**Hand-over after the visit to the limb-fitting centre**

The centre fits above-knee amputees, looks after their legs for years and pays for the repairs itself. It wants a complete left above-knee prosthetic leg, from thigh socket to foot, with a knee that adjusts its own resistance to the way the wearer moves. It expects about 500 a year, each fitted to one person. This is a premium product, but wear parts must be replaceable in the centre's own workshop.

**Wearer and loads**
- Body weight is up to 116 kg. The leg has to pass ISO 10328.
- The knee resists bending with up to 40 N m on stairs and swings almost freely in the stride.
- It bends at least 105°, for sitting and kneeling.
- She must be able to stand safely with a flat battery.
- The ankle holds 170 N m at toe-off.

**Daily use**
- She changes between flat shoes and heels up to 55 mm, without tools. The setting must not shift underfoot.
- Seated, she wants to turn the lower leg aside by hand, to cross her legs or tie a shoe. Locked again, it holds 35 N m of twist.
- 48 hours between charges.
- Worn in rain, but not for swimming.

**Size and fit**
- At most 4.1 kg with liner and shoe.
- At most 85 mm wide at the knee, to go under trousers.
- The first wearer takes size 37, about 245 mm inside. Her knee centre is 442 mm above the floor in a 55 mm heel. Other wearers need other lengths.
- Modules must part at the couplings the fitters already use: a four-sided pyramid, 16.5 mm across the top, 11 mm high, with 14° flanks, on a 20 mm radius dome, held by four M8 set screws with a 4 mm key. The socket end takes the usual M36 x 1.5 thread.

# The design

**What the wearer's weight does to the leg**

116 kg is 1,140 N. At toe-off I count 1.2 body weights, 1,370 N, acting 122 mm ahead of the ankle: 167 N m, which agrees with the 170 N m asked. Above the knee I design for 150 N m of bending. Twist is 35 N m. These loads return at every step, so fatigue decides the sizes.

**A knee that brakes and doesn't drive**

A motor that gives 40 N m at a swing speed of 300°/s delivers 40 x 5.2 = 210 W. A cell small enough for the shin gives 4 A at 3.7 V, or 15 W. The wearer therefore swings the leg and the knee only brakes.

A hydraulic damper on a 25 mm lever needs 2 x 25 x sin 60° = 43 mm of stroke for 120° of bend, so its cylinder is about 100 mm long. That takes most of the frame, where cell and electronics have to go, and its valve needs a drive of its own. I choose a disc brake in magnetorheological fluid, which stiffens in a magnetic field and has no valve.

Thirty-three discs turn with the shin and 32 with the thigh, which makes 64 working gaps. They overlap between radii 18.5 and 24 mm. The torque per unit of fluid yield is 64 x 2π/3 x (24³ - 18.5³) = 1.0 million mm³, so each kPa gives 1 N m. 40 N m needs 40 kPa; I expect 41 to 47 kPa from fluid with 40% iron. The discs are 0.2 mm spring steel with 0.032 mm gaps, so the stack is only 15.1 mm long and the shell stays 74 mm wide.

The coil sits on a mild steel core inside the discs. Two windings of 144 turns in parallel share 2.7 A, which is 390 ampere-turns. At 0.82 ohm they need 2.2 V, so a nearly empty cell still drives them.

**Carrying and stopping the knee**

Two sealed thin-section bearings, 40 x 52 x 7 mm, carry the milled 7075 housing between two forks. Four dowels at 16 mm radius pass the brake's torque to the forks: 40 / (4 x 0.016) = 625 N each. Each fork stands on two 8 mm dowels in the frame, which keep the shear off its screws.

A urethane plug softens the end of extension before metal lugs meet the frame. Rubber strips end flexion at 120°. A spring link helps the knee to straighten.

Without current the knee swings free. For standing with a flat cell, a pin pushed through from the side blocks a lug on the housing. It goes in only when the knee is straight.

**Turning the leg aside**

A central pivot bolt would be the simple joint, but the knee's pyramid fills the middle of the adapter up to 15.4 mm of its 22 mm. So the rotor has a flange 38.6 mm across, which turns between two bronze rings under a union cap with an M42 x 1 thread. Bending passes round this rim at 150,000 / (π x 18.5²) = 140 N per mm.

A sprung plunger with a tapered dog locks one position without play. At 18 mm radius it takes 35 / 0.018 = 1.9 kN. Rotor, body, cap and plunger are hardened 420 stainless.

**An ankle that sets to the shoe**

A friction clamp with two faces at 13 mm mean radius and a coefficient of 0.15 would need 170 / (2 x 0.15 x 0.013) = 44 kN. Teeth would set the heel in coarse steps. I use two oil pistons, 18 mm across and 22 mm either side of the pivot. A push-through spool opens the passage between them, and the wearer's weight sets the angle. Closed, the loaded side sees 170 / 0.022 = 7.7 kN, or 30 MPa. The range is 25°; over the 151 mm from heel to ball that is 151 x sin 25° = 64 mm of heel.

The button that unlocks lies in a funnel, out of reach of the other foot.

**A foot spring in steel**

A carbon laminate foot would be about 0.35 kg lighter and spring further, but each shape needs its own mould, layup and cure. I take hard 301 stainless strip, laser-cut and rolled, and accept the weight.

One blade as stiff as the pack would be 4.7 mm thick and see about 1,040 MPa at 170 N m. Four blades of 3.42, 3.42, 2.66 and 1.9 mm, 44 mm wide, have 388 mm⁴ together: 170,000 x 1.71 / 388 = 750 MPa. I count on about 800 at every step. The upper blades end early, as the moment falls toward the toe. A separate sole blade and a rubber wedge cushion the heel.

**Socket, couplings and length**

The socket is polycarbonate sheet drawn over the wearer's cast, with a 4 mm wall. Polycarbonate creeps and glue peels, so I don't hang the leg on a bond. Six M5 screws clamp the whole floor between an aluminium anchor and an inner plate. At 3 N m each pulls 3 kN; 18 kN on about 4,500 mm² is 4 MPa. Epoxy only seals the seam. The clamped floor creeps too, so how much of this pressure lasts under 150 N m of bending has to be tested before release.

The pylon is one turned piece with a receiver at each end, 30 mm outside with a 2.25 mm wall: 135 MPa at 170 N m. It is turned to the wearer's length, 80 mm for the first. Hardened 420 stands up to repeated tightening of the set screws. Titanium alloy would save about 0.2 kg in adapters and pylon.

**Processes at 500 a year**

65 discs a leg are 32,500 a year, which pays for stamping dies. The knee shell is the same for every wearer, so its two halves are injection moulded in PC-ABS with draft toward the middle plane. Housings, forks and frame are milled 7075, with inside corners for a cutter.

**Power, leads and rain**

To follow the wearer, four strain gauges under the frame measure load, and a board on the inner fork reads the knee's angle from a magnetic strip on the housing. The main board sets the coil's current from both. The coil moves with the shin, as do cell and boards, so no lead crosses a joint. Over 48 hours the boards take 15 mA x 48 h = 0.72 Ah. I allow 0.21 Ah for 12,000 strides and 0.52 Ah for 20 minutes at full torque: 1.45 of the cell's 2 Ah. Foam bulkheads close the shell above cell and main board and lead water to two drains. The boards are varnished.

**Building and servicing**

The brake is stacked on one side plate, closed, fitted between the forks and filled under vacuum. Frame, cell and boards go in before the shell closes. Ankle and foot are built as one unit, and everything meets at the pyramids, where the fitter aligns it. For service the kneeling pad is peeled off and the silicone seam cut. With two screws and both side fittings out, the shell opens and the cell slides out sideways. The foot shell snaps off.

**Check against the brief**

- Knee resistance of 40 N m: to be tested; the expected margin is small. Free swing: to be tested. Adjusting itself to the wearer: open, the main board's control program has still to be written and tried.
- Bend of 105°: met, 120°.
- Standing with a flat battery: missed. The lock pin blocks the straight knee, and its strength in a stumble is to be tested; but if power fails in mid-step the knee gives way and she can fall. Before release a permanent magnet must brake the knee without current, and the coil cancel it for the swing; its strength, and whether the cell's spare 0.55 Ah covers this, have to be worked out.
- Ankle at 170 N m, and ISO 10328 at 116 kg: missed until the blades are joined without the toe bolts and the ankle's seals stand the proof load, and then to be tested. The blades, above all at the toe bolts' holes, have little margin. A break there can throw her, so before release a clamp round the blades' edges must replace the toe bolts; its room in the foot shell, its grip against the blades' sliding and their fatigue stress have to be worked out. The model still has the toe bolts and lacks both this clamp and the knee's magnet. In the ankle, a proof load of 2,240 N, the standard's for 100 kg, puts 49 MPa on the oil at the same 122 mm lever, but the spool's seals are rated for 35 and the pistons' back-up rings for 40. It needs larger pistons or stronger seals, sized for 116 kg and for the pressure that shut-in oil gains as it warms.
- Heels to 55 mm: met, 64 mm. Oil that cools by 20 K lets the angle shift about 0.4° until the button is next pushed, so "must not shift" is missed by that much. Any oil that is shut in does this, so I ask the centre before release: does it take the shift, 1 mm at the heel, or teeth with coarse steps?
- Turning the lower leg aside: met, by hand through a full turn. Twist of 35 N m: to be tested.
- 48 hours: to be worked out with the magnet; without it the sum above takes 1.45 of 2 Ah. Cancelling a magnet as strong as the coil takes the current of full torque, 0.52 Ah in 20 minutes. For 12,000 swings of about 0.4 s, or 80 minutes, that is 2.1 Ah. Half the strength takes a quarter, 0.52 Ah of the spare 0.55 Ah, so the magnet can't be stronger than that.
- Mass of 4.1 kg: missed. I estimate 4.9 kg with liner and shoe; choosing steel for blades, adapters and pylon adds about 0.55 kg of that. Carbon and titanium alloy would still leave 4.35 kg, and whether titanium is strong enough beside the adapter's plunger has to be worked out. So I ask the centre: does it pay for them and take 4.35 kg, or take 4.9 kg?
- Width of 85 mm: met, 74 mm.
- Size 37: met, the foot is 237 mm long. Knee height of 442 mm: met with the 80 mm pylon.
- Standard couplings and socket thread: met, with pyramids 16.5 mm across the top, 11 mm high, 14° flanks, a 20 mm radius dome, four M8 screws with a 4 mm key, and M36 x 1.5 at the socket.
- Rain: to be tested.
- Repairs in the centre's workshop: met for cell, foot shell and blades. Bearings, ankle bushes and the adapter's lapped bronze rings wear too; how the centre changes them is still to be worked out. New seals in brake or ankle mean a refill under vacuum, for which I send the centre a vacuum pump, a hand pump that charges the ankle's oil under pressure, and filling heads with the first legs.
- Cost: not costed.

design.py (build123d, millimetres) builds the pieces and their assembly, and ends with product, the parts list, where each made piece names the folder of its shop programs. Its other words: bodies: what moves as one, the first standing still; joins: how the copies of a body hold; joints: a tree, each at 0 in the pose drawn; after: joints that move first; holds_by: the pair that keeps a setting, or hand, or load; stops: copies that meet at the end of a range; followers: pushed along until they touch; springs: their two ends; cables: drawn only; order: each copy with the way it comes from, and how far; show: about six seconds of the product at work; stands: false if it is held, hung or bolted down; mounted: what a wall, door or bench holds; bends: pressed aside as the other moves; in_place: wound, tied or threaded where it sits; posed: set so for the photo, and falls to its stop; carries: the load of its use; yearly: how many are made in a year; spec: the ratings, loads, sizes and flows of such a product; turn: leaves its place by turning. Part 1 of 4:

FILE: design.py
"""Left above-knee prosthesis: socket, turning adapter, magnetorheological knee, pylon, heel-height ankle and foot.

The toes point to -x and the outer side of the leg faces -y. Shin pieces are dimensioned from the knee axis with z up the shin,
thigh pieces from the same point with z up the thigh, foot pieces from the ankle pivot.
"""

import math
from functools import cache

from build123d import *


def sin(angle):
    return math.sin(math.radians(angle))


def cos(angle):
    return math.cos(math.radians(angle))


def tan(angle):
    return math.tan(math.radians(angle))


def polar(radius, angle):
    return radius * cos(angle), radius * sin(angle)


# Skeleton and stance
KNEE_HEIGHT, SHIN_LENGTH, ANKLE_X = 442, 328, 7
SHIN_LEAN, KNEE_BEND, KNEE_RANGE = 3.5, 34, 120
ANKLE_SWING, ANKLE_SET = 12.5, 7.5

# Fits
RUN, PRESS, BOND = 0.04, 0.03, 0.1  # on the diameter
HARD_PLAY, PIN_PRESS, RING_PRESS = 0.1, 0.02, 0.01  # hardened and not ground; dowels; k5 under a bearing
PITCH = {2: 0.4, 2.5: 0.45, 3: 0.5, 4: 0.7, 5: 0.8, 6: 1, 8: 1.25}
CLEAR = {2: 2.4, 2.5: 2.9, 3: 3.4, 4: 4.5, 5: 5.5, 8: 8.4}
LEAD = 0.4  # lead-in chamfers
CUTTER_R = 3.3  # milled inside corners

# Standard four-sided prosthetic pyramid on its dome, from the plane of its neck
PYRAMID_TOP, PYRAMID_H, PYRAMID_D, FLANK = 16.5, 11, 19, 14
DOME_R, DOME_H, SEAT_GAP = 20, 7, 4.4
DOME_DROP = math.sqrt(DOME_R**2 - (PYRAMID_D / 2) ** 2)
PYRAMID_NECK = PYRAMID_TOP - 2 * PYRAMID_H * tan(FLANK)
NECK_FILLET = 2.4  # at the foot of each flank, under the set screws' tips
COLLAR_H, STUD_D, STUD_PITCH, STUD_RELIEF, STUD_THREAD, STUD_L, STUD_TIP = 2.5, 12, 1, 1.5, 7.7, 9.7, 10.7  # screwed-in pyramid, M12 x 1
STUD_HOLE, STUD_TAPPED, STUD_BORE, STUD_MOUTH, STUD_SEAL, PORT_D, DIAPHRAGM_T = 10.5, 8.9, (6, 19.7), 8, (9, 1), 2, 1
STUD_DOWEL, STUD_DOWEL_R, STUD_DOWEL_DEEP = (2.5, 6), 9.6, 4.2

# Standard receiver: four M8 set screws square to the flanks
RECEIVER_D, RECEIVER_BORE, RECEIVER_FLATS = 36, 25.5, 32
SET_D, SET_L, SET_LONG, SET_HEIGHT = 8, 12, 16, 6.5
SET_TIP = PYRAMID_NECK / 2 + SET_HEIGHT * tan(FLANK)
QUARTERS = (0, 90, 180, 270)
STUD_DOWELS = [polar(STUD_DOWEL_R, angle) for angle in QUARTERS]

# Pylon
TUBE_D, PYLON_TOP, PYLON_L, PYLON_RING, PYLON_BLEND = 30, -205, 80, 13.5, 4

# Socket: height, front, rear, outer side, inner side
SOCKET_FOOT, SOCKET_TIP_R = 77, 5
SOCKET_ROWS = [(SOCKET_FOOT, -35, 30, -28, 31), (84, -49, 32.5, -30.5, 40), (93, -66, 34.5, -34, 53), (112, -82, 37, -43, 72), (140, -90, 42.5, -54, 79),
               (175, -94, 51, -66, 81.5), (215, -96.5, 59, -77, 83.5), (260, -99, 67, -85, 86), (320, -102, 77, -91, 89), (370, -105, 83, -95, 92)]
SOCKET_WALL, LINER_T, SOCKET_FULL = 4, 3, 2.15
BOWL_ROWS = [(104, -32, -8, 2, 24), (106, -47, 6, -12, 37), (110, -61, 18, -24, 51), (118, -74, 28, -37, 65)]  # the limb's end
BRIM_Z, BRIM_SLOPE, LINER_CUFF = 333, 12, 6  # higher on the outer side
LINER_SEALS, LINER_SEAL = (172, 186), (0.8, 3)  # heights of its ribs above the valve; how proud they are and half their width
VALVE_AT, VALVE_TILT, VALVE_D, VALVE_FLANGE = (-24, 79.4, 142), 6, 16, 24
ANCHOR_H, ANCHOR_RIM, ANCHOR_PROUD, ANCHOR_LAND = 13, 3, 1.2, 0.5  # it forms the socket's tip, and its rim stands round the floor's edge
ANCHOR_THREAD, ANCHOR_PITCH = 36, 1.5  # standard M36 x 1.5 socket thread
CLAMP_T, CLAMP_LAND, CLAMP_EDGE, BEDDING = 6, 2, 1, 0.3  # bedding: the room on both sides of the socket's wall
CLAMP_SCREW, CLAMP_SCREW_L, CLAMP_TAPPED, FLOOR_HOLE = 5, 18, 9.3, 6
CLAMP_SCREWS = [(19, 14), (1, 27), (-22, 22), (-32, 4), (-28, -13), (-10, -21)]  # 3 N m each press the floor with 4 MPa
SOCKET_RING, SOCKET_RECEIVER_H = 13, 29
LOCK_RING_D, LOCK_RING_H = 48, 4.2
LOCK_RING_PIN, LOCK_RING_PINS = 3, [polar(21, angle) for angle in range(0, 360, 60)]  # for a six-pin socket spanner: 150 N m is 1.2 kN on a pin

# Turning adapter, from its lower face
ADAPTER_R, ADAPTER_FOOT, ADAPTER_BOWL, ADAPTER_SPLIT = 24, 17.5, 21, 12.3
ADAPTER_H, ADAPTER_NECK, ADAPTER_GAP = 22, 28.5, 0.2
ADAPTER_DECK, ADAPTER_HUB, RACE_D, RING_T, RING_D, RING_BORE, RING_GAP = 13.2, (33.2, 15.2), 38.5, 0.46, 38.3, 35.6, 6.6
FLANGE_D, FLANGE_T, FLANGE_ROOT, GROOVE_D, GROOVE_H, ROTOR_POCKET = 38.6, 2.5, 0.8, 33.8, 1.9, (22, 8.4)
CAP_THREAD, CAP_PITCH, CAP_THREAD_Z, CAP_RELIEF_D, CAP_BORE, CAP_CONE, CAP_ROOT = 42, 1, (13.4, 16.9), 40.6, 34.5, (39, 0.4), 0.8
CAP_PIN, CAP_PIN_R = (2, 1.2), 22  # blind, for a pin spanner; at the sides, where the leg bends least
RELEASE_ANGLE, RELEASE_D, RELEASE_NOSE, RELEASE_RISE, RELEASE_TO, RELEASE_TRAVEL = 124, 13, 5, 4.5, 37, 2.6
PLUNGER_W, PLUNGER_H, PLUNGER_Z, PLUNGER_TO, PLUNGER_BORE = 6, 5.45, 9.7, 27, 3.7
CHANNEL_END, CHANNEL_FLOOR, CHANNEL_CORNER, CHANNEL_RELIEF = 14.5, 6.9, 1.65, (2, 0.7)  # relief: its drill, and how far inside each corner
DOG_L, DOG_TAPER, DOG_TOP, DOG_CORNER = 2.1, 4, 15.4, 0.3
PLUNGER_SPRING = (0.45, 3.4, 9, 12.5)  # wire, outside, fitted, free

# Brake: blades in magnetorheological fluid of 40% iron by volume; 390 ampere-turns give 0.76 T in the gaps, 1.6 T in the core and 41 to 47 N m
KNEE_NECK = 39
BLADES, BLADE_T, BLADE_GAP, BLADE_D, BLADE_BORE, BLADE_PLAY = 65, 0.2, 0.032, 48, 37, 0.1
STACK = BLADES * BLADE_T + (BLADES + 1) * BLADE_GAP
TEETH, TOOTH_W, GROOVE_R, CHAMBER_D, CHAMBER_W = 12, 4, 25.15, 48.5, 20.8
SPLINE_D, SPLINE_BORE, LOBES, LOBE_D, LOBE_R = 36.6, 29.8, 9, 5, 19.4
SEAT_D, SEAT_DEEP, SEAT_CORNER, SPLINE_SEAL, SPLINE_GLAND = 37.9, 4, 0.85, (30, 1), (32.2, 0.65)  # the spline's ends lie in lobed seats in the side plates
SPLINE_PLAY = 0.15  # at each end, where it floats on its O-ring
CORE_D, CORE_L, CORE_PIN, BOBBIN_WALL, BOBBIN_FLANGE, COIL_D = 23, STACK + 2 * SEAT_DEEP, (9, 3), 0.5, 0.8, 29.4
TIE_D, TIE_L, TIE_HOLE, TIE_WELL = 6, 55, 6.4, (10.5, 3)
FORK_DOWEL, FORK_DOWELS = (4, 10), [(0, -16), (0, 16)]  # 40 N m is 630 N on each of the four
BEARING, LIP_SEAL = (40, 52, 7), (45, 50.6, 2.4)
PLATE_D, PLATE_RIM, RING_LAND, HOLLOW_D, HOLLOW_DEEP = 48.2, 10.1, 43, 20, 2.5
CORD, CORD_GROOVE, CORD_DEPTH = 1.5, 2, 1.25  # the ankle's seals
LEAD_NOTCH, LEAD_WAY, LEAD_R, LEAD_SLEEVE = 2.8, 3, 13.5, (2.4, 1.9, 15)
HOUSING_HALF, HOUSING_R, HEAD_HALF, HEAD_FOOT = 20, 28.3, 17.5, (-25, 12)
HEAD_TOP = KNEE_NECK - DOME_H
BEARING_Y = HOUSING_HALF - BEARING[2]
TRACK_R, TRACK_OFFSET, TRACK_HALF = 30, 5, 6.3  # eccentric track of the extension assist
LUG_FRONT, LUG_REAR, LUG_TIP, LUG_W, LUG_CORNER, LUG_PLAY = -6, 4, -38, 6.7, 1, 0.3
GUARD_R, GUARD_FROM, GUARD_TO = 33.6, 11, 24  # a sector behind the outer lug, from that x to that angle above the rear
FILL_D = 4
BROW, BROW_Z = (30, 6, 2), 28  # the light strip across the head's front
SCALE_T, SCALE_Y, SCALE_FROM, SCALE_TO = 1.5, (13.5, 19), 78, 258  # magnetic strip; angles from the thigh toward the rear

# Stops
STRIP_T, STRIP_Z, STRIP_Y, STRIP_NOTCH = 2, (24.5, 31.5), (7, 19.5), 29.6
BUMPER, BUMPER_PROUD, BUMPER_HOLE, BUMPER_AT = (4.2, 6), 0.6, 4.5, (10, -34.2)  # it takes the blow and sinks into its hole; then the lugs bear on the frame's post
POST_TOP, POST_SEAT, POST_ROOT, POST_FOOT = -31, (23.5, 33), (0, 15), -72  # 100 N m of extension is 50 MPa at its root
POST_FACE = LUG_REAR + 0.05  # room for the anodising of both
STEP_Y, STEP_Z = -13.3, -34  # the guard passes over it

# Forks and frame
FRAME_HALF, FORK_T, FORK_R, FORK_PILOT = 20.5, 5, 23, 2
FRAME_FRONT, FRAME_REAR, FRAME_TOP, FORK_END, FORK_CHIN = -27, 9, -52, -94.5, 28  # so much of the kneeling plate's slope lies on each fork
FORK_SCREW, FORK_SCREW_L = 5, 12
FORK_COLUMNS, FORK_ROWS = (-19.5, 1.5), (-63, -87)
FORK_SCREWS = [(x, z) for x in FORK_COLUMNS for z in FORK_ROWS]
FRAME_DOWEL, FRAME_DOWEL_DEEP = (8, 14), 8.5  # they take the forks' shear off the screws: 100 N m on the extension stop is 5.2 kN on one, and 140 MPa in its hole
FRAME_DOWELS = [(sum(FORK_COLUMNS) / 2, z) for z in FORK_ROWS]
WAIST_HALF, WAIST_REAR, FOOT_HALF, FOOT_TOP, FRAME_END = 17, 7, 21, -163, -174
WINDOW_X, WINDOW_Z = (-15, 1), (-161, -105)
LIGHT_HOLE = (-18, -73, 10)
SHELL_SCREWS, SHELL_SCREW, SHELL_SCREW_L = [(-12, -101), (0, -167)], 4, 45

# Kneeling plate, by its rear face
KNEEL_T, KNEEL_FRONT, KNEEL_R, KNEEL_SLOPE, KNEEL_WRAP, KNEEL_LIP = 2.28, -39.6, 42, 10.5, 20, 2
KNEEL_HALF, KNEEL_TONGUE, KNEEL_END = 23.5, (11, 22), -87.5  # the tongue's half width, and how far it runs up the slope
KNEEL_SCREW, KNEEL_SCREW_L, KNEEL_TAPPED, KNEEL_SCREWS = 4, 10, 9, [(y, -82) for y in (-5.5, 5.5)]

# Extension assist
LINK_PIVOT, LINK_HALF, LINK_R, LINK_PIN = (-22, -52), 5.8, 4.5, (5, 40)
ROLLER, ROLLER_PIN = (4, 13, 5), (4, 10)
ROLLER_Z = -TRACK_OFFSET * sin(KNEE_BEND) - math.sqrt((TRACK_R + ROLLER[1] / 2) ** 2 - (TRACK_OFFSET * cos(KNEE_BEND)) ** 2)
SLOT_FLOOR, POCKET_X, POCKET_D, POCKET_FLOOR = -60.5, -3, 16, -97  # the pocket is packed with grease
KNEE_SPRING = (2.8, 15.2, LINK_PIVOT[1] - LINK_R - POCKET_FLOOR, 50.5)  # wire, outside, fitted, free: 1.2 N m at the straight knee, against 0.4 of the seals' drag

# Standing lock
LOCK_AT, LOCK_END, FITTING_D, FITTING_FACE = (-13, -40), 10, 17, 34
LOCK_TRAVEL, LOCK_OUT, LOCK_SHAFT, PAWL_D, PAWL_W, LOCK_COLLAR = 4.5, 34.5, 7, 20, 7, (16, 2.7)
FITTING_THREAD, FITTING_PITCH, FITTING_SEAT, FINGER_WELL, FITTING_PIN_R, SPANNER_HOLE = 14, 1, 28, (14.5, 3.5), 6.3, 1.6

# Load-sensing base, from the neck of its pyramid
BASE_NECK = PYLON_TOP - SEAT_GAP
BASE_H = FRAME_END - BASE_NECK
BASE_FLANGE, BASE_RIM, GAUGE_TUBE, GAUGE_BORE, BASE_PILOT, BASE_POCKET = 5, 11, 26, 23.5, 2, (20, -7)  # the pocket under its dome: diameter and roof
BASE_SCREW, BASE_SCREW_L = 4, 12
BASE_SCREWS = [(x, y) for x in (-17, 17) for y in (-13, 13)]
GAUGE_Z, GAUGE_SIZE, GAUGE_ANGLES, GAUGE_COVER = 22, (0.2, 8, 22), (-14, 14, 166, 194), (1, 12)

# Electrics
BOARD_SIZE, BOARD_Z, BOARD_SCREW, BOARD_SCREW_L, SPACER = (40, 64, 1.6), -130, 2.5, 10, (5, 2.7, 3)
BOARD_HOLES = [(x, y) for x in (-13, 13) for y in (-22, 20)]
SENSOR_SIZE, SENSOR_CORNER, SENSOR_R, SENSOR_ANGLE, SENSOR_SCREW, SENSOR_SCREW_L, SENSOR_SPACER = (24, 9, 1), 2.5, 35, 228, 2, 8, (4, 2.2, 3)
SENSOR_HOLES = [(way * (SENSOR_SIZE[0] / 2 - SENSOR_CORNER), SENSOR_SIZE[1] / 2 - SENSOR_CORNER) for way in (-1, 1)]
PLUGS = {"panel": (-6, 27, 0), "angle": (8, 27, 0), "coil": (15.5, 9, 90), "cell": (-15.5, 9, 90), "gauges": (0, -27.5, 0)}  # x, y and turn on the main board
PLUG_H, POWER_PLUG_H, SENSOR_LEAD = 4.5, {"cell": 11, "coil": 7}, (0, 2.5)
CELL_PITCH, COIL_PITCH = 3.96, 2.5  # JST VH, 10 A, and XH, 3 A
CELL, CELL_PAD = (10, 34, 52), (4.5, 30, 46)  # the cell squeezes its pads by a third, which grip it by friction; it slides out sideways
PANEL_TOP, PANEL_TILT, PANEL_SIZE, PANEL_LAP, PANEL_PLAY = (20.5, -50), 19.5, (40, 37, 2), 2, (0.3, 0.1)
JACK_AT, JACK_D, BUTTON_AT, BUTTON_D, LAMP_AT, LAMP_D = (0, -8), 8, (-8, 6), 7, (8, 6), 3
PORT_CAP, PORT_CAP_TAB = (13, 2, 5.9, 4, 3.5), (13, 6, 1.5)  # head across and high, plug across and long, its hollow; the tab's reach, width and thickness

# Knee shell: height, front, rear, half width, half width at the front and rear corners, bow of the front and rear faces
SHELL_ROWS = [(-203, -24, 38.5, 26.2, 21, 21.5, 1.8, 21), (-191, -25.4, 40, 27.3, 21.7, 22, 1.8, 20), (-178, -27, 41, 28.7, 22.7, 22.7, 1.8, 18),
              (-155, -29.8, 40.5, 30.8, 24.3, 24, 1.8, 13), (-124, -33.5, 36.5, 33, 26, 25.2, 1.7, 3), (-104, -35.4, 36.3, 34, 26.7, 25.8, 1.6, 2.2),
              (-85, -36.8, 35.2, 34.7, 27, 26.3, 1.5, 2), (-68, -37.5, 30, 35, 27, 27, 1.5, 2), (-52, -38, 23.3, 35, 27, 28, 1.5, 2),
              (-40, -39.3, 20.4, 35, 27.2, 28.5, 1.5, 2), (-31, -41, 21.5, 35.5, 27.7, 28.7, 1.5, 2), (-22, -43, 26.5, 36.2, 28.3, 29, 1.5, 2),
              (-12, -44.8, 31.5, 36.8, 28.8, 29, 1.5, 2), (0, -45.5, 33.5, 37, 29, 29, 1.5, 2), (11, -44.3, 31.5, 36, 29, 29, 1.5, 2),
              (20, -40.7, 26, 34, 28.5, 28.7, 1.5, 2), (26, -34.5, 19, 31.7, 27.5, 28, 1.5, 1.8), (29.3, -25, 12.5, 29.3, 26.3, 27, 1.5, 1.5),
              (31, -13, 6.5, 26, 24.8, 25.2, 1.3, 1.2)]
SHELL_CORNER, SHELL_END, SHELL_HEEL, SHELL_SLOPE, SHELL_MOUTH = 3.5, -200.5, 19, 25, 37
OPENING_HALF, OPENING_FRONT, OPENING_END = 21.5, -31, -43
NICK_X, NICK_Z, NICK_HALF = (-30, -24.5), 25, 34  # across the front of each cheek's rim
SHELL_WALL, DRAFT, BOSS_WALL, INSERT = 2.3, 1.5, 2, (5, 6)
PAD_T, PAD_Z, PAD_HALF, PAD_CORNER = 1.8, (-68, 19), (20.5, 24), 9
BULKHEAD_Z, BULKHEAD_SQUEEZE, DRAIN_D, DRAINS = (-94, -89), 1.2, 4, (-20, 18)  # the drains' x

# Ankle housing: height, front, rear, half width, x of the widest line
ANKLE_NECK = PYLON_TOP - PYLON_L + SEAT_GAP
ANKLE_END = -331
ANKLE_ROWS = [(-323, -29.6, 43.7, 18.3, 7), (-317, -28.7, 43.1, 18.3, 6.5), (-311, -26.5, 41.5, 18.25, 5), (-305, -23, 38.5, 18.2, 2.5),
              (-299, -20.5, 33, 18.1, 0.6), (-293.5, -19.3, 24.5, 17.95, 0), (-290, -18.4, 19.3, 17.7, 0)]
ANKLE_FULL, CHEEK_R, CHEEK_PLAY, BRACKET_HALF = 2.4, 16.5, 0.8, 20
BUTTON_XZ, BEZEL_D, BEZEL_FACE, ANKLE_BUTTON_D, ANKLE_BUTTON_L, BUTTON_DIMPLE = (2, -301), 17, 21, 11, 6.5, (3, 0.8)
GUARD_FACE, GUARD_MOUTH = 27, (15, 4)  # it stands 1 beyond the locked inner button
KNUCKLE_HALF, KNUCKLE_R, PIVOT, BUSH = 11, 9, (10, 40), (10, 12, 10)
PISTON_D, PISTON_L, PISTON_ARM, NOSE_R, PISTON_SEAL, BACKUP_T = 18, 25, 22, 14, 15, 1  # 30 MPa at the 170 N m of toe-off, 42 under a proof load of 2240 N
PISTON_SEAL_Z = PISTON_L - NOSE_R - 3
CYLINDER_TOP = -SHIN_LENGTH + PISTON_ARM * tan(ANKLE_SWING) + PISTON_L - NOSE_R
SPOOL_D, SPOOL_TRAVEL, SPOOL_SEAT, SPOOL_SPIGOT, SPOOL_WAIST, SPOOL_WAISTS = 8, 4, 15.5, (5, 4), 5, [(-3.5, 0.4), (3.9, 8.3)]
SPOOL_RING, SPOOL_SEAL = (5.5, 1.2), (0.2, 1.8)  # an O-ring, and the wall and width of the PTFE cap on it
SPOOL_SEALS, DETENT_Y, DETENT = (-8.7, -5.3, 2.1, 10.1), 13.1, (4, 9, 2.5, 0.8)  # thread, length, ball, stroke
DETENT_MOUTH, DETENT_WELL, DETENT_GROOVE_R, DETENT_DEEP = 13.5, 8.5, 1.5, 0.25
OILWAY_D, RISER_D, OILWAYS = 2.2, 2.5, [((-10, 4.1), (-10, 4.1)), ((24.6, -4.2), (20.5, -7))]  # x and y of each riser's foot and head
PLUG_D, PLUG_X, PLUG_TAPPED, PLUG_DRILLED, PLUG_BALL = 4, 30, 5.1, 6.2, 3  # each plug presses a ball onto its oilway's mouth
OIL_PORTS, OIL_PORT_X, SEAL_LEAD = (1.8, 1), 9, (0.5, 30)  # each oilway's last stretch, so fine that a seal can cross it; the bores' lead-in
RESERVOIR_PORTS = [(1, -3.8), (1, 0.4)]  # from under the pyramid's stud down to the spool
COMPENSATOR_L, COMPENSATOR_SEAL, COMPENSATOR_SEAL_Z, COMPENSATOR_STEM, COMPENSATOR_STROKE, COMPENSATOR_CHARGE = 6.5, 3.5, 4.3, 3.8, 5, 3
BRACKET_X, BRACKET_NOSE, FULCRUM = (-29.5, 42), 15, (12, 25)  # the round that the blades bend over: its lead and radius
WEAR_PAD, DISH_R, DISH_ARM = (12, 3), 17, 22.25  # across, thickness under its dish

# Foot blades
BLADE_W, BLADE_BEND_R, BLADE_CORNERS = 44, 30, (7, 16)
BLADE_SEAT, BLADE_REAR, BLADE_KNEE, SOLE_Z = -31, 42, 6, -62
LEAVES, LEAF_PAD = [(3.42, 74), (2.66, 46), (1.9, 24)], (8, 30, 0.5)  # thickness and sloping length of the blades above the main one; each slides on a pad under its tip
MAIN_T, MAIN_ANGLE, MAIN_TIP = 3.42, 11.5, -103
SOLE_T, SOLE_ANGLE, SOLE_REAR, SOLE_BEND, SOLE_BEND_R, SOLE_REACH = 3.04, 16, 48, MAIN_TIP, 25, 12.5
SOLE_SLOTS = [(-140, -106, 5), (-62, 4, 16)]  # from, to, width: the split toe, and a window under the arch
BOLT_D, HEEL_BOLT_L, HEEL_TAPPED, TOE_BOLT_D, TOE_BOLT_L = 8, 20, 14, 4, 12
HEEL_BOLTS, TOE_BOLTS = ([(x, y) for y in (-11.5, 11.5)] for x in (28, -94))
WEDGE_X, WEDGE_W, WEDGE_CORNER, TOE_PIECE = (24, BLADE_REAR), 40, 8, (4, 13.5, 28, 8.7, 4.1)  # lap, reach, width, height, height of its nose

# Foot shell: x, outer side, inner side, sole, top, height of the widest line
FOOT_ROWS = [(-155, -8, 28, -48, -41, -45.5), (-149, -22, 35, -53, -37, -47), (-139, -34, 39, -58.5, -34.5, -50), (-125, -40, 40.5, -65.5, -32.5, -53.5),
             (-107, -41.5, 40.5, -70.5, -29, -56), (-80, -39, 37, -68.5, -15.5, -56), (-52, -35.5, 33, -66, 2.5, -56), (-35, -33.5, 32, -66, 16, -56),
             (-10, -32, 31, -67, 24, -56), (15, -31, 31, -69, 24, -56), (35, -30, 30, -70, 17, -56), (50, -25.5, 25.5, -68.5, 3, -56),
             (58, -18.5, 18.5, -66, -14, -56), (62, -11, 11, -62.5, -31, -55), (63.5, -4, 4, -58, -44, -54)]
FOOT_FULL = (2.3, 3.2)  # instep, sole
TOES = [(25, -173, 13.5, 8.5), (4.5, -170, 9, 7.3), (-9.5, -163, 8.2, 7.1), (-22, -154, 7.8, 7), (-32.5, -143, 7.3, 7)]  # y, tip, half width, half height
TOE_L, TOE_RISE, TOE_LINE = 42, 16, (-139, -50)
RIM = [(-75, 8), (-52, 2), (-40, -4.5), (-23, -15), (-8, -22.5), (10, -26.5), (26, -24.5), (42, -22), (75, -23)]
OPENING_X, LAST_HALF, LAST_PULL, LAST_TIP, LAST_ARCH, LAST_DEEP = (-44, 54), 22.3, 25, (-135, -50), 5, 49.5
HEEL_LIP, HEEL_LIP_H, HEEL_PLAY = 5, 4, 0.2  # snaps over the sole blade
FOOT_DRAIN = (0, 5)  # x and diameter

# Sandal, as it stands on the floor
SANDAL_UNDER = [(-121, 1.5), (-100, 0), (-70, 0), (-38, 0), (-10, 8), (14, 25), (32, 37), (50, 43.5), (80, 53), (120, 68)]
SANDAL_BED = [(-121, 5.5), (-100, 4.8), (-70, 4.8), (-42, 5.8), (-10, 15), (14, 31.5), (32, 43), (50, 50), (80, 62), (120, 80)]
SANDAL_PLAN = [(-118, 18), (-110, -10), (-90, -33), (-55, -43), (-15, -37), (30, -28), (75, -28), (103, -21), (114, 0), (103, 21), (75, 28), (30, 26), (-15, 34), (-60, 43), (-102, 39)]
HEEL_FRONT, HEEL_BACK, HEEL_HALF = 62, 113, (21, 26)
LEATHER, LEATHER_GAP = 1.8, 0.1
TOE_STRAP = [(-92, 42), (-68, 58), (-47, 36), (-30, 8), (-30, 0), (-58, 0), (-66, 18)]
COUNTER = [(66, 45), (74, 66), (84, 82), (91, 96), (88, 108), (72, 128), (77, 135), (135, 135), (135, 45)]
STRAP_AT, STRAP_TILT, STRAP_SIZE, BUCKLE_X, BUCKLE = (36, 109), 17, (82, 44, 12), -4, (23, 16, 2.2)

# Where the links lie
SHIN = Pos(0, 0, KNEE_HEIGHT) * Rot(0, -SHIN_LEAN, 0)
THIGH = SHIN * Rot(0, KNEE_BEND, 0)
ADAPTER = THIGH * Pos(0, 0, KNEE_NECK - SEAT_GAP)
ROCKER = SHIN * Pos(ANKLE_X, 0, -SHIN_LENGTH) * Rot(0, -ANKLE_SET, 0)
FOOT = ROCKER * Rot(0, -ANKLE_SWING, 0)
STRAP = Pos(STRAP_AT[0], 0, STRAP_AT[1]) * Rot(0, -STRAP_TILT, 0)
INWARD, OUTWARD, REARWARD, OVER = Rot(-90, 0, 0), Rot(90, 0, 0), Location(Plane.YZ), Rot(180, 0, 0)  # z along +y, -y, +x, -z
PANEL = Pos(PANEL_TOP[0], 0, PANEL_TOP[1]) * Rot(0, -PANEL_TILT, 0) * REARWARD * Pos(0, -PANEL_SIZE[1] / 2, 0)  # middle of its outer face, in the shin


# ---------------------------------------------------------------- sketches and lofts that several pieces share

UP = (Align.CENTER, Align.CENTER, Align.MIN)
DOWN = (Align.CENTER, Align.CENTER, Align.MAX)


def outline(corners, plane=Plane.XZ):
    """A sketch through corners (a, b), or (a, b, radius) where they are rounded."""
    with BuildSketch(plane) as sketch:
        Polygon(*[c[:2] for c in corners], align=None)
        for c in corners:
            if len(c) > 2:
                fillet(sketch.vertices().sort_by_distance((*c[:2], 0))[0], c[2])
    return sketch.sketch


def lathe_section(*points):
    """Half a turned section through points (r, z); three numbers (r, z, radius) reach that point by an arc."""
    with BuildSketch(Plane.XZ) as sketch:
        with BuildLine():
            for a, b in zip(points, points[1:] + points[:1]):
                RadiusArc(a[:2], b[:2], b[2]) if len(b) > 2 else Line(a[:2], b)
        make_face()
    return sketch.sketch


def across(y):
    """The side plane at y; what is extruded from it runs toward -y."""
    return Plane.XZ.offset(-y)


def facing(at, way):
    """A place on a face whose outward normal is way."""
    return Location(Plane(at, z_dir=way))


def drafted(corners, y0, y1, lean):
    """A prism from y0 to y1 through corners (x, z, dx, dz): each moves by lean times (dx, dz) for every millimetre of the way."""
    ends = [outline([(x + k * dx, z + k * dz) for x, z, dx, dz in corners], across(y)) for y, k in ((y0, 0), (y1, lean * abs(y1 - y0)))]
    return Solid.make_loft([end.wire() for end in ends], ruled=True)


def drill_depth(d, depth):
    return depth + 2 * PITCH[d]


def blind_hole(d, depth, point=118):
    """What a drill takes out below z = 0."""
    with BuildPart() as hole:
        revolve(lathe_section((0, 0), (0, -depth - d / 2 / tan(point / 2)), (d / 2, -depth), (d / 2, 0)), Axis.Z)
    return hole.part


def tapped_hole(d, depth):
    with BuildPart() as hole:
        add(blind_hole(d - PITCH[d], drill_depth(d, depth)))
        Cylinder(d / 2, depth, align=DOWN)
    return hole.part


def dowel_hole(d, depth):
    """Reamed to a press fit, and drilled a little deeper."""
    with BuildPart() as hole:
        add(blind_hole(round(d - 0.27, 1), depth + 1, 140))
        Cylinder((d - PIN_PRESS) / 2, depth, align=DOWN)
    return hole.part


def sleeve(outside, bore, length):
    with BuildPart() as part:
        Cylinder(outside / 2, length, align=UP)
        Cylinder(bore / 2, length, align=UP, mode=Mode.SUBTRACT)
    return part.part


def eased(rows, count):
    """Rows at even steps, on curves that pass through the given ones and never overshoot them."""
    steps = [math.hypot(b[0] - a[0], max(abs(v - u) for u, v in zip(a[1:], b[1:]))) for a, b in zip(rows, rows[1:])]
    rates = [[(v - u) / h for u, v in zip(a, b)] for a, b, h in zip(rows, rows[1:], steps)]
    slopes = [rates[0], *([2 * p * q / (p + q) if p * q > 0 else 0 for p, q in zip(a, b)] for a, b in zip(rates, rates[1:])), rates[-1]]
    out = []
    for i in range(count):
        s, k = i * sum(steps) / (count - 1), 0
        while k < len(steps) - 1 and s > steps[k]:
            s, k = s - steps[k], k + 1
        t, h = s / steps[k], steps[k]
        out.append([(1 + 2 * t) * (1 - t) ** 2 * a + t * (1 - t) ** 2 * h * p + t * t * (3 - 2 * t) * b + t * t * (t - 1) * h * q
                    for a, b, p, q in zip(rows[k], rows[k + 1], slopes[k], slopes[k + 1])])
    return out


def oval(plane, a0, a1, b0, b1, full=(2, 2), mid=None):
    """A closed section from a0 to a1 and b0 to b1, widest at mid. full, above and below: 2 is an ellipse, more is squarer."""
    mid = (b0 + b1) / 2 if mid is None else mid
    rising = [90 * (k / 6) ** math.log(6 * max(1, (b1 - mid) / (mid - b0)), 6) for k in range(7)]  # closer together where a tall top meets a low bottom
    points = []
    for angle in [*range(-90, 0, 15), *rising, *[180 - a for a in rising[-2::-1]], *range(195, 270, 15)]:
        high, n = (b1 - mid, full[0]) if sin(angle) > 0 else (mid - b0, full[1])
        r = (abs(cos(angle)) ** n + abs(sin(angle)) ** n) ** (-1 / n)
        points.append(plane.from_local_coords(((a0 + a1) / 2 + (a1 - a0) / 2 * r * cos(angle), mid + high * r * sin(angle), 0)))
    return Wire([Edge.make_spline(points, periodic=True, parameters=list(range(len(points) + 1)))])


def dome_radius(depth):
    """The dome's radius at that depth under the pyramid's neck."""
    return math.sqrt(DOME_R**2 - (DOME_DROP - depth) ** 2)


def pyramid_flats(neck):
    """The four flanks' cuts for a pyramid whose neck lies at that height."""
    with BuildPart() as cuts:
        flank = outline([(PYRAMID_NECK / 2, neck, NECK_FILLET), (PYRAMID_D, neck), (PYRAMID_D, neck + PYRAMID_H), (PYRAMID_TOP / 2, neck + PYRAMID_H)])
        with PolarLocations(0, len(QUARTERS)):
            add(Solid.extrude(flank.face().moved(Pos(0, -PYRAMID_D, 0)), (0, 2 * PYRAMID_D, 0)))
    return cuts.part


def receiver_seat():
    """From a receiver's bore down to its face: the seat that lies on the dome."""
    r = RECEIVER_BORE / 2
    return (r, SEAT_GAP - DOME_DROP + math.sqrt(DOME_R**2 - r * r)), (dome_radius(SEAT_GAP), 0, DOME_R)


def set_screw_place(angle, length=0):
    """In a receiver: on a set screw's axis, so far out from the flank, with z pointing outward."""
    return Rot(0, 0, angle) * Pos(SET_TIP, 0, SEAT_GAP + SET_HEIGHT) * Rot(0, 90 + FLANK, 0) * Pos(0, 0, length)


def stud_hole():
    """Under z = 0: the tapped seat of a screwed-in pyramid, and the holes of its dowels."""
    core = (STUD_D - STUD_PITCH) / 2
    with BuildPart() as hole:
        revolve(lathe_section((0, 0), (0, -STUD_HOLE), (core, -STUD_HOLE), (core, -STUD_TAPPED), (STUD_D / 2, -STUD_TAPPED), (STUD_D / 2, 0)), Axis.Z)
        with Locations(*STUD_DOWELS):
            add(blind_hole(STUD_DOWEL[0] - PIN_PRESS, STUD_DOWEL_DEEP))
    return hole.part


def dome(neck):
    """The dome under a screwed-in pyramid."""
    return lathe_section((0, neck - DOME_H), (dome_radius(DOME_H), neck - DOME_H), (dome_radius(COLLAR_H), neck - COLLAR_H, -DOME_R), (0, neck - COLLAR_H))


def seal_groove(bore, z, backup=0, play=RUN):
    """Going up a shaft that runs in bore: the four corners of an O-ring's groove, with room under it for a back-up ring."""
    r, floor, low = (bore - play) / 2, bore / 2 - CORD_DEPTH, z - CORD_GROOVE / 2 - backup
    return (r, low), (floor, low), (floor, z + CORD_GROOVE / 2), (r, z + CORD_GROOVE / 2)


def strip_stations(rear, under, thickness, radius, runs):
    """Places along the underside of a rolled strip that runs toward -x: its start, both ends of each bend, its tip."""
    places = [Pos(rear, 0, under)]
    for k, run in enumerate(runs):
        centre = radius + thickness if run > 0 else -radius
        places.append(places[-1] * (Pos(0, 0, centre) * Rot(0, run, 0) * Pos(0, 0, -centre) if k % 2 else Pos(-run, 0, 0)))
    return places


def strip_profile(sizes):
    """sizes: start, underside, thickness, inside radius, and its runs: straight, bend (up is positive), straight ..."""
    thickness, radius, runs = sizes[2:]
    sides = [[((p * Pos(0, 0, z)).position.X, (p * Pos(0, 0, z)).position.Z) for p in strip_stations(*sizes)] for z in (0, thickness)]
    with BuildSketch(Plane.XZ) as sketch:
        with BuildLine():
            for top, side in enumerate(sides):
                for k, (a, b, run) in enumerate(zip(side, side[1:], runs)):
                    RadiusArc(a, b, math.copysign(radius + thickness * ((run > 0) != top), run)) if k % 2 else Line(a, b)
            for end in (0, -1):
                Line(sides[0][end], sides[1][end])
        make_face()
    return sketch.sketch


# ---------------------------------------------------------------- socket


SOCKET_SEAT = SOCKET_FOOT + ANCHOR_H
SOCKET_FLOOR = SOCKET_SEAT + SOCKET_WALL
CLAMP_TOP = SOCKET_FLOOR + CLAMP_T
VALVE = Pos(VALVE_AT) * Rot(-VALVE_TILT, 0, 0) * INWARD


def thigh_section(z, *sides):
    return oval(Plane.XY.offset(z), *sides, (SOCKET_FULL, SOCKET_FULL))


@cache
def socket_outside():
    return Solid.make_loft([thigh_section(*row) for row in eased(SOCKET_ROWS, 40)])


def socket_section(z, inset):
    """The section at that height of what lies inset within the socket's outside, square to it."""
    wall, points = socket_outside().faces().sort_by(SortBy.AREA)[-1], []
    for k in range(24):
        low, high = 0, 1
        while high - low > 1e-6:
            v = (low + high) / 2
            spot = wall.position_at(k / 24, v) - wall.normal_at(k / 24, v) * inset
            low, high = (v, high) if spot.Z < z else (low, v)
        points.append((spot.X, spot.Y, z))
    return Wire([Edge.make_spline(points, periodic=True, parameters=list(range(len(points) + 1)))])


def rounded_loft(sections, radius):
    """A loft with a rounded lower edge."""
    with BuildPart() as form:
        add(Solid.make_loft(sections))
        fillet(form.faces().sort_by(Axis.Z)[0].edges(), radius)
    return form.part


@cache
def socket_room():
    """The cast that the socket is drawn over."""
    sections = [socket_section(SOCKET_FLOOR + (SOCKET_ROWS[-1][0] - SOCKET_FLOOR) * (k / 25) ** 1.7, SOCKET_WALL) for k in range(26)]
    return rounded_loft(sections, SOCKET_TIP_R - SOCKET_WALL)


def limb():
    """The room for the limb, inside the liner."""
    t = SOCKET_WALL + LINER_T
    rows = BOWL_ROWS + [(z, front + t, rear - t, outer + t, inner - t) for z, front, rear, outer, inner in SOCKET_ROWS if z > BOWL_ROWS[-1][0]]
    return Solid.make_loft([thigh_section(*row) for row in eased(rows, 30)])


def brim(lift=0):
    return Plane(Pos(0, 0, BRIM_Z + lift) * Rot(-BRIM_SLOPE, 0, 0))


def make_socket():
    with BuildPart() as part:
        add(socket_outside())
        split(bisect_by=Plane.XY.offset(SOCKET_SEAT))
        fillet(part.faces().sort_by(Axis.Z)[0].edges(), SOCKET_TIP_R)
        add(socket_room(), mode=Mode.SUBTRACT)
        split(bisect_by=brim(), keep=Keep.BOTTOM)
        with Locations(VALVE):
            Cylinder(VALVE_D / 2, 20, mode=Mode.SUBTRACT)
            Cone(VALVE_D / 2, VALVE_D / 2 + 2 * LEAD, 2 * LEAD, mode=Mode.SUBTRACT)  # lead-in
        with Locations((0, 0, SOCKET_SEAT)), Locations(*CLAMP_SCREWS):
            Cylinder(FLOOR_HOLE / 2, 3 * SOCKET_WALL, mode=Mode.SUBTRACT)
    return part.part


def liner_form():
    """The liner's outside: it lies on the socket's wall, but for two ribs that press on it and keep the suction below them, and a cuff that pads the brim."""
    proud, wide = LINER_SEAL
    ends = [CLAMP_TOP, *[z + way * wide for z in LINER_SEALS for way in (-1, 1)], SOCKET_ROWS[-1][0] - 2]
    with BuildPart() as form:
        for low, high in zip(ends[::2], ends[1::2]):
            steps = min(12, round(high - low) // 3)
            add(Solid.make_loft([socket_section(low + (high - low) * (k / steps) ** 1.3, SOCKET_WALL) for k in range(steps + 1)]))
        for z in LINER_SEALS:
            add(Solid.make_loft([socket_section(z + way * wide, SOCKET_WALL - proud * (way == 0)) for way in (-1, 0, 1)], ruled=True))
        add(socket_outside().split(brim()))
    return form.part


def make_liner():
    with BuildPart() as part:
        add(liner_form())
        add(limb(), mode=Mode.SUBTRACT)
        split(bisect_by=brim(LINER_CUFF), keep=Keep.BOTTOM)
    return part.part


@cache
def anchor_form():
    rise = ANCHOR_H + ANCHOR_RIM - ANCHOR_LAND
    sections = [socket_section(SOCKET_FOOT + rise * k / 7, -ANCHOR_PROUD * k / 7) for k in range(8)]
    with BuildPart() as form:
        add(rounded_loft(sections, SOCKET_TIP_R))
        extrude(Face(sections[-1]), amount=ANCHOR_LAND, dir=(0, 0, 1))
    return form.part


def anchor_seat():
    """The recess that the socket's floor lies in."""
    return rounded_loft([socket_section(SOCKET_SEAT + ANCHOR_RIM * k / 2, -BEDDING) for k in range(5)], SOCKET_TIP_R)


def make_socket_anchor():
    with BuildPart() as part:
        add(anchor_form())
        add(anchor_seat(), mode=Mode.SUBTRACT)
        with Locations((0, 0, SOCKET_SEAT)):
            Hole(ANCHOR_THREAD / 2)
            with Locations(*CLAMP_SCREWS):
                add(tapped_hole(CLAMP_SCREW, CLAMP_TAPPED), mode=Mode.SUBTRACT)
    return part.part


@cache
def clamp_form():
    sections = [socket_section(SOCKET_FLOOR + (CLAMP_T - CLAMP_LAND) * k / 7, SOCKET_WALL + BEDDING) for k in range(8)]
    with BuildPart() as form:
        add(rounded_loft(sections, CLAMP_EDGE))
        extrude(Face(sections[-1]), amount=CLAMP_LAND, dir=(0, 0, 1))
    return form.part


def make_clamp_plate():  # it clamps the socket's whole floor onto the anchor
    with BuildPart() as part:
        add(clamp_form())
        with Locations((0, 0, CLAMP_TOP)), Locations(*CLAMP_SCREWS):
            CounterSinkHole(CLEAR[CLAMP_SCREW] / 2, 1.12 * CLAMP_SCREW, counter_sink_angle=90)
    return part.part


def lock_ring_section():
    r, bore = LOCK_RING_D / 2, ANCHOR_THREAD / 2
    return (bore, 0), (r - 2.5, 0), (r, 2), (r, LOCK_RING_H), (bore, LOCK_RING_H)

# Jammed on the anchor with 150 N m, metal on metal, it preloads the receiver's thread with 21 kN, which holds 115 N m of twist.
def make_lock_ring():
    with BuildPart() as part:
        revolve(lathe_section(*lock_ring_section()), Axis.Z)
        with Locations(*LOCK_RING_PINS):
            Hole(LOCK_RING_PIN / 2)
    return part.part


# ---------------------------------------------------------------- knee shell


def shell_section(row, inset, side, past):
    """Half a section on that side: a bowed front, side and rear with rounded corners between them. It reaches past the middle plane by past."""
    z, front, rear, half, front_half, rear_half, front_bow, rear_bow = row
    rise = max(z, 0) / (SHELL_ROWS[-1][0] + 0.5)
    z, inset = z - inset * rise, inset * math.sqrt(1 - rise * rise)
    x0, x1, crown = front + front_bow, rear - rear_bow, (8 * half - front_half - rear_half) / 6 - 0.3
    net = [Vector(p) for p in ((front, 0), (front + tan(DRAFT) * front_half / 2, front_half / 2), (x0, front_half), (x0 + 0.25 * (x1 - x0), crown),
                               (x0 + 0.7 * (x1 - x0), crown), (x1, rear_half), (rear - tan(DRAFT) * rear_half * 0.7, rear_half * 0.7), (rear, 0))]
    inward = [(b - a).normalized().cross(Vector(0, 0, 1)) for a, b in zip(net, net[1:])]
    mitres = [Vector(1, 0), *((m + n) / (1 + m.dot(n)) for m, n in zip(inward, inward[1:])), Vector(-1, 0)]
    net = [p + m * inset for p, m in zip(net, mitres)]
    for end, near in ((0, 1), (7, 6)):
        net[end] += (net[end] - net[near]) * (past / net[near].Y)
    corner = min(SHELL_CORNER, 0.15 * (x1 - x0)) * (1 - 0.15 * inset)
    a, b, c, d = [net[i] + (net[k] - net[i]).normalized() * corner for i, k in ((2, 1), (2, 3), (5, 4), (5, 6))]
    spans = [(net[0], net[1], a), (a, net[2], b), (b, net[3], net[4], c), (c, net[5], d), (d, net[6], net[7]), (net[7], net[0])]
    spans = [[Vector(p.X, side * p.Y, z) for p in span] for span in spans]
    return Wire([*(Edge.make_bezier(*span) for span in spans[:-1]), Edge.make_line(*spans[-1])])


@cache
def shell_body(side, inset=0, past=0):
    """The shell's outer body on one side (1: inner, -1: outer side of the leg), or what lies inset inside it."""
    z, slope = SHELL_END + inset, tan(SHELL_SLOPE)
    with BuildPart() as body:
        add(Solid.make_loft([shell_section(row, inset, side, past) for row in eased(SHELL_ROWS, 48)]))
        under = [(-60, z, 0, 1), (SHELL_HEEL, z, 0, 1), (60, z + (60 - SHELL_HEEL) * slope, 0, 1), (60, -220, 0, 0), (-60, -220, 0, 0)]
        add(drafted(under, -2 * side, 45 * side, tan(1)), mode=Mode.SUBTRACT)
    return body.part


def shell_openings(side, reach=0):
    """What is open toward the middle plane: the gap between the cheeks with its nick, the rear panel's window, the pylon's mouth, two drains. reach carries them further out."""
    far, lean = 45 + reach, tan(3)
    gap = [(OPENING_FRONT, far, 1, 0), (OPENING_FRONT, 5, 1, 0), (12, OPENING_END, 0, 1), (far, OPENING_END, 0, 1), (far, far, 0, 0)]
    top, end = (PANEL * Pos(0, way * (PANEL_SIZE[1] / 2 - PANEL_LAP), -1) for way in (1, -1))
    window = [(top.position.X, top.position.Z, 0, -1), (end.position.X, end.position.Z, 0, 1), (far, end.position.Z, 0, 1), (far, top.position.Z, 0, -1)]
    nick = [(NICK_X[0], NICK_Z, 1, 1), (NICK_X[1], NICK_Z, -1, 1), (NICK_X[1], 35, -1, -1), (NICK_X[0], 35, 1, -1)]
    mouth = Solid.make_cylinder(SHELL_MOUTH / 2, 6 + reach, Plane((0, 0, SHELL_END + 5), z_dir=(0, 0, -1)))
    drains = [peg(x, BULKHEAD_Z[1] + DRAIN_D / 2, 36, WAIST_HALF, DRAIN_D) for x in DRAINS if side > 0]
    return [drafted(gap, -side, side * OPENING_HALF, lean), drafted(nick, -side, side * NICK_HALF, tan(1)), drafted(window, -side, side * (PANEL_SIZE[0] / 2 - PANEL_LAP), lean),
            mouth, *drains]


def peg(x, z, y0, y1, d):
    """A round along y that is d across at y0 and widens by its draft toward y1."""
    return Solid.make_cone(d / 2, d / 2 + abs(y1 - y0) * tan(1), abs(y1 - y0), Plane((x, y0, z), z_dir=(0, y1 - y0, 0)))


def shell_bosses(side):
    """Inside the shell: the seat of the side fitting, two screw bosses, and the rails that hold the rear panel"""
    with BuildPart() as part:
        add(peg(*LOCK_AT, side * (FRAME_HALF + FORK_T), side * 45, FITTING_D + 2 * BOSS_WALL))
        for x, z in SHELL_SCREWS:
            add(peg(x, z, side * WAIST_HALF, side * 45, (7.6 if side > 0 else INSERT[0]) + 2 * BOSS_WALL))
        for way in (1, -1):
            end = way * PANEL_SIZE[1] / 2
            corners = [(end - way * PANEL_LAP, -3.6, -way, -1), (end + way * 2, -3.6, way, -1), (end + way * 2, 9, way, 0), (end - way * PANEL_LAP, 9, -way, 0)]
            add(drafted(panel_corners(corners), 0, side * 45, tan(0.6)))
        add(shell_body(side, SHELL_WALL / 2, 1), mode=Mode.INTERSECT)
        add(panel_slot(side), mode=Mode.SUBTRACT)
        if side < 0:
            for x, z in SHELL_SCREWS:
                with Locations(facing((x, -WAIST_HALF, z), (0, 1, 0))):
                    Cylinder(INSERT[0] / 2, INSERT[1], align=DOWN, mode=Mode.SUBTRACT)
                add(peg(x, z, -WAIST_HALF - 20, -WAIST_HALF, SHELL_SCREW + 0.2), mode=Mode.SUBTRACT)
    return part.part


def panel_corners(corners):
    """Corners given along and square to the rear panel, as x and z of the shin."""
    return [((PANEL * Pos(0, a, b)).position.X, (PANEL * Pos(0, a, b)).position.Z, db * cos(PANEL_TILT) - da * sin(PANEL_TILT), da * cos(PANEL_TILT) + db * sin(PANEL_TILT))
            for a, b, da, db in corners]


def panel_slot(side):
    edge, face = PANEL_PLAY
    end, deep = PANEL_SIZE[1] / 2 + edge, -PANEL_SIZE[2] - face
    corners = [(-end, deep, -1, -1), (end, deep, 1, -1), (end, face, 1, 1), (-end, face, -1, 1)]
    return drafted(panel_corners(corners), side * (PANEL_SIZE[0] / 2 + edge), -side, tan(0.6))


def shell_holes(side):
    """What is sunk into the shell from outside: the side fitting's well and, on the inner side, the wells of two screws."""
    with BuildPart() as part:
        add(peg(*LOCK_AT, side * FITTING_SEAT, side * 50, FITTING_D + 0.3))
        add(peg(*LOCK_AT, side * (FRAME_HALF + FORK_T), side * 50, FITTING_THREAD + 0.3))
        if side > 0:
            for x, z in SHELL_SCREWS:
                add(peg(x, z, WAIST_HALF + 2.5, 50, 7.6))
                add(peg(x, z, WAIST_HALF, 50, CLEAR[SHELL_SCREW]))
    return part.part


def shell(side):
    with BuildPart() as part:
        add(shell_body(side))
        add(shell_body(side, SHELL_WALL, 1), mode=Mode.SUBTRACT)
        add(shell_bosses(side))
        add([*shell_openings(side), panel_slot(side)], mode=Mode.SUBTRACT)
        add(shell_holes(side), mode=Mode.SUBTRACT)
    return part.part


def make_outer_shell():
    return shell(-1)


def make_inner_shell():
    return shell(1)


# Closed-cell foam, one in each shell half. They close round frame, forks and leads, and turn the rain that comes in at the top to the drains.
def make_bulkhead():
    squeeze = BULKHEAD_SQUEEZE
    wall = section(shell_body(1, SHELL_WALL - squeeze), Plane.XY.offset(middle(BULKHEAD_Z)), mode=Mode.PRIVATE).face()
    with BuildPart() as part:
        with BuildSketch():
            add(wall.moved(Pos(0, 0, -middle(BULKHEAD_Z))))
            with Locations(((FRAME_FRONT + FRAME_REAR) / 2, 0)):
                Rectangle(FRAME_REAR - FRAME_FRONT - 2 * squeeze, 2 * (FRAME_HALF + FORK_T - squeeze), mode=Mode.SUBTRACT)
        extrude(amount=span(BULKHEAD_Z))
    return part.part


def pad_blank(inset):
    """What lies behind the shell's front face, moved in by inset, over the kneeling pad's height."""
    sections = []
    for z, front, _, _, half, _, bow, _ in eased(SHELL_ROWS, 48):
        if PAD_Z[0] - 12 < z < PAD_Z[1] + 8:
            x = front + inset * math.hypot(1, max(z, 0) / 26)
            points = [Vector(x + bow * 1.7, -half * 1.25, z), Vector(x, 0, z), Vector(x + bow * 1.7, half * 1.25, z)]
            back = [points[2], Vector(0, half * 1.25, z), Vector(0, -half * 1.25, z), points[0]]
            sections.append(Wire([Edge.make_three_point_arc(*points), *(Edge.make_line(a, b) for a, b in zip(back, back[1:]))]))
    return Solid.make_loft(sections)


def pad_outline():
    (low, high), (narrow, wide) = PAD_Z, PAD_HALF
    half = [(narrow, low, PAD_CORNER), (narrow + 0.5, -30, 200), (wide, -2, 100), (wide, high, PAD_CORNER)]
    return outline(half + [(-y, *rest) for y, *rest in half[::-1]], Plane.YZ)


def make_knee_pad():
    with BuildPart() as part:
        extrude(pad_outline(), amount=-60)
        add(pad_blank(-PAD_T), mode=Mode.INTERSECT)
        add(pad_blank(0), mode=Mode.SUBTRACT)
    return part.part


# ---------------------------------------------------------------- ankle housing

PISTON_X = (ANKLE_X - PISTON_ARM, ANKLE_X + PISTON_ARM)
PLUG_Y = [y for _, (_, y) in OILWAYS]
BALL_X = PLUG_X - PLUG_DRILLED - (PLUG_D - PITCH[PLUG_D] - OILWAY_D) / 2 / tan(59) + math.sqrt(PLUG_BALL**2 - OILWAY_D**2) / 2


@cache
def ankle_body():
    r = dome_radius(DOME_H) + 0.1
    rows = [(*row, ANKLE_FULL - 0.4 * min(1, max(0, (row[0] + 305) / 15))) for row in ANKLE_ROWS] + [(ANKLE_NECK - DOME_H, -r, r, r, 0, 2)]
    sections = [oval(Plane((0, 0, z), x_dir=(0, -1, 0), z_dir=(0, 0, 1)), -half, half, x0, x1, (n, n), mid) for z, x0, x1, half, mid, n in eased(rows, 20)]
    with BuildPart() as body:
        add(Solid.make_loft(sections))
        extrude(Face(sections[0]), amount=ANKLE_ROWS[0][0] - ANKLE_END, dir=(0, 0, -1))
        revolve(dome(ANKLE_NECK), Axis.Z)
    return body.part


def knuckle_outline():
    """The lug under the housing that carries the pivot."""
    z, low = ANKLE_END, -SHIN_LENGTH - KNUCKLE_R
    return outline([(ANKLE_X - KNUCKLE_R, z), (ANKLE_X - KNUCKLE_R, low + 3), (ANKLE_X - KNUCKLE_R + 3, low), (ANKLE_X + KNUCKLE_R - 3, low),
                    (ANKLE_X + KNUCKLE_R, low + 3), (ANKLE_X + KNUCKLE_R, z)])


def oilway_drills(riser):
    """The cross drilling that serves the riser at that x: where each drill starts, its diameter, where it ends."""
    spool = BUTTON_XZ[0]
    last = (OIL_PORTS[0], riser - 1.5) if riser < spool else (OIL_PORTS[1], spool + SPOOL_D / 4)
    return [(PLUG_X, PLUG_D - PITCH[PLUG_D], PLUG_X - PLUG_DRILLED), (PLUG_X - PLUG_DRILLED, OILWAY_D, OIL_PORT_X), (OIL_PORT_X, *last)]


def oil_holes():
    """Place, diameter and depth of each drilling for the oil: the cross drillings, a riser from each cylinder to its own, and the reservoir's ports."""
    z, floor, holes = BUTTON_XZ[1], ANKLE_NECK - COLLAR_H - STUD_HOLE, []
    for foot, (x, y) in OILWAYS:
        fall = Vector(*foot, CYLINDER_TOP) - Vector(x, y, z)
        holes += [(facing((start, y, z), (1, 0, 0)), d, start - end) for start, d, end in oilway_drills(x)]
        holes.append((facing((*foot, CYLINDER_TOP), fall) * Pos(0, 0, 1), RISER_D, fall.length + 0.8))
    return holes + [(Pos(x, y, floor), OIL_PORTS[1], floor - z - SPOOL_D / 4) for x, y in RESERVOIR_PORTS]


def seal_lead(bore):
    """Under z = 0: the cone that leads a seal into that bore."""
    wide, angle = SEAL_LEAD
    return Solid.revolve(lathe_section((0, 0), (0, -2 * wide / tan(angle)), (bore / 2 - wide, -2 * wide / tan(angle)), (bore / 2 + wide, 0)).face(), 360, Axis.Z)


def make_ankle_housing():  # cylinders and oilways are full of oil, which is not drawn
    x, z = BUTTON_XZ
    with BuildPart() as part:
        add(ankle_body())
        extrude(knuckle_outline(), amount=KNUCKLE_HALF, both=True)
        for side in (1, -1):
            with Locations(facing((ANKLE_X, side * KNUCKLE_HALF, -SHIN_LENGTH), (0, side, 0))):
                Cylinder(CHEEK_R + CHEEK_PLAY, 20, align=UP, mode=Mode.SUBTRACT)
            with Locations(facing((x, side * SPOOL_SEAT, z), (0, side, 0))):
                Cylinder(BEZEL_D / 2, 20, align=UP, mode=Mode.SUBTRACT)
                add(seal_lead(SPOOL_D), mode=Mode.SUBTRACT)
        with BuildSketch(Plane.XZ):
            with Locations((ANKLE_X, -SHIN_LENGTH)):
                Circle(BUSH[1] / 2)
            with Locations(BUTTON_XZ):
                Circle(SPOOL_D / 2)
        extrude(amount=30, both=True, mode=Mode.SUBTRACT)
        with Locations(*[(px, 0, CYLINDER_TOP) for px in PISTON_X]):
            Cylinder(PISTON_D / 2, 30, align=DOWN, mode=Mode.SUBTRACT)
        with Locations(*[Pos(px, 0, ANKLE_END) * OVER for px in PISTON_X]):
            add(seal_lead(PISTON_D), mode=Mode.SUBTRACT)
        with Locations((0, 0, ANKLE_NECK - COLLAR_H)):
            add(stud_hole(), mode=Mode.SUBTRACT)
        with Locations(*[facing((PLUG_X, y, z), (1, 0, 0)) for y in PLUG_Y]):
            Cylinder(CLEAR[PLUG_D] / 2, 20, align=UP, mode=Mode.SUBTRACT)
            Cylinder(PLUG_D / 2, PLUG_TAPPED, align=DOWN, mode=Mode.SUBTRACT)
        for place, d, depth in oil_holes():
            with Locations(place):
                add(blind_hole(d, depth), mode=Mode.SUBTRACT)
        with Locations(facing((x, DETENT_Y, z), (1, 0, 0))):
            Cylinder(DETENT[0] / 2, DETENT_MOUTH, align=UP, mode=Mode.SUBTRACT)
            with Locations((0, 0, DETENT_MOUTH)):
                Cylinder(DETENT_WELL / 2, 25, align=UP, mode=Mode.SUBTRACT)
    return part.part


# ---------------------------------------------------------------- foot shell and sandal


@cache
def foot_loft(grow=0):
    rows = [(x + grow * max(0, x - 35) / 28, y0 - grow, y1 + grow, z0 - grow, z1 + grow * 1.15, mid) for x, y0, y1, z0, z1, mid in FOOT_ROWS]
    return Solid.make_loft([oval(Plane.YZ.offset(x), y0, y1, z0, z1, FOOT_FULL, mid) for x, y0, y1, z0, z1, mid in eased(rows, 36)])


def toe_level(x):
    """The height of the toes' widest line; they bend up as they lie in the shoe."""
    return TOE_LINE[1] + (TOE_LINE[0] - x) * tan(TOE_RISE)


def toe(y, tip, half, high):
    rows = [(tip + along, k * half, k * high) for along, k in ((0, 0.25), (1.2, 0.52), (4, 0.8), (10, 1), (20, 0.97), (30, 0.95), (TOE_L, 0.6))]
    return Solid.make_loft([oval(Plane.YZ.offset(x), y - w, y + w, toe_level(x) - 0.85 * h, toe_level(x) + 1.2 * h + (x - tip) * 0.12, (2.2, 2.4), toe_level(x))
                            for x, w, h in eased(rows, 12)])


def above_rim():
    with BuildPart() as room:
        with BuildSketch(Plane.XZ):
            with BuildLine():
                edge = Spline(*RIM)
                Polyline(edge @ 1, (RIM[-1][0], 50), (RIM[0][0], 50), edge @ 0)
            make_face()
        extrude(amount=50, both=True)
    return room.part


@cache
def foot_form():
    with BuildPart() as form:
        add(foot_loft())
        add(above_rim(), mode=Mode.SUBTRACT)
        for sizes in TOES:
            add(toe(*sizes))
    return form.part


def heel_last(top=20):
    """The room for heel and ankle, drawn upward out of the shell; the foam stretches to let its foot pass the lip."""
    (x0, x1), r, end, nose, under = OPENING_X, LAST_HALF, SOLE_REAR + HEEL_PLAY, SOLE_REAR - HEEL_LIP, SOLE_Z + SOLE_T + HEEL_PLAY
    ramp = x1 + 1 - nose
    lip = [(end, SOLE_Z), (end, under), (nose, under), (nose, under + HEEL_LIP_H), (nose + ramp, under + HEEL_LIP_H + ramp), (nose + ramp, SOLE_Z)]
    with BuildPart() as last:
        with BuildSketch(Plane.XY.offset(SOLE_Z)):
            with Locations(((x0 + x1) / 2, 0)):
                RectangleRounded(x1 - x0, 2 * r, r - 1)
        extrude(amount=top - SOLE_Z)
        with Locations((x0 / 2, 0, SOLE_Z)):
            Box(-x0, 2 * r - 0.4, 12, align=UP)
        extrude(outline(lip), amount=r, both=True, mode=Mode.SUBTRACT)
    return last.part
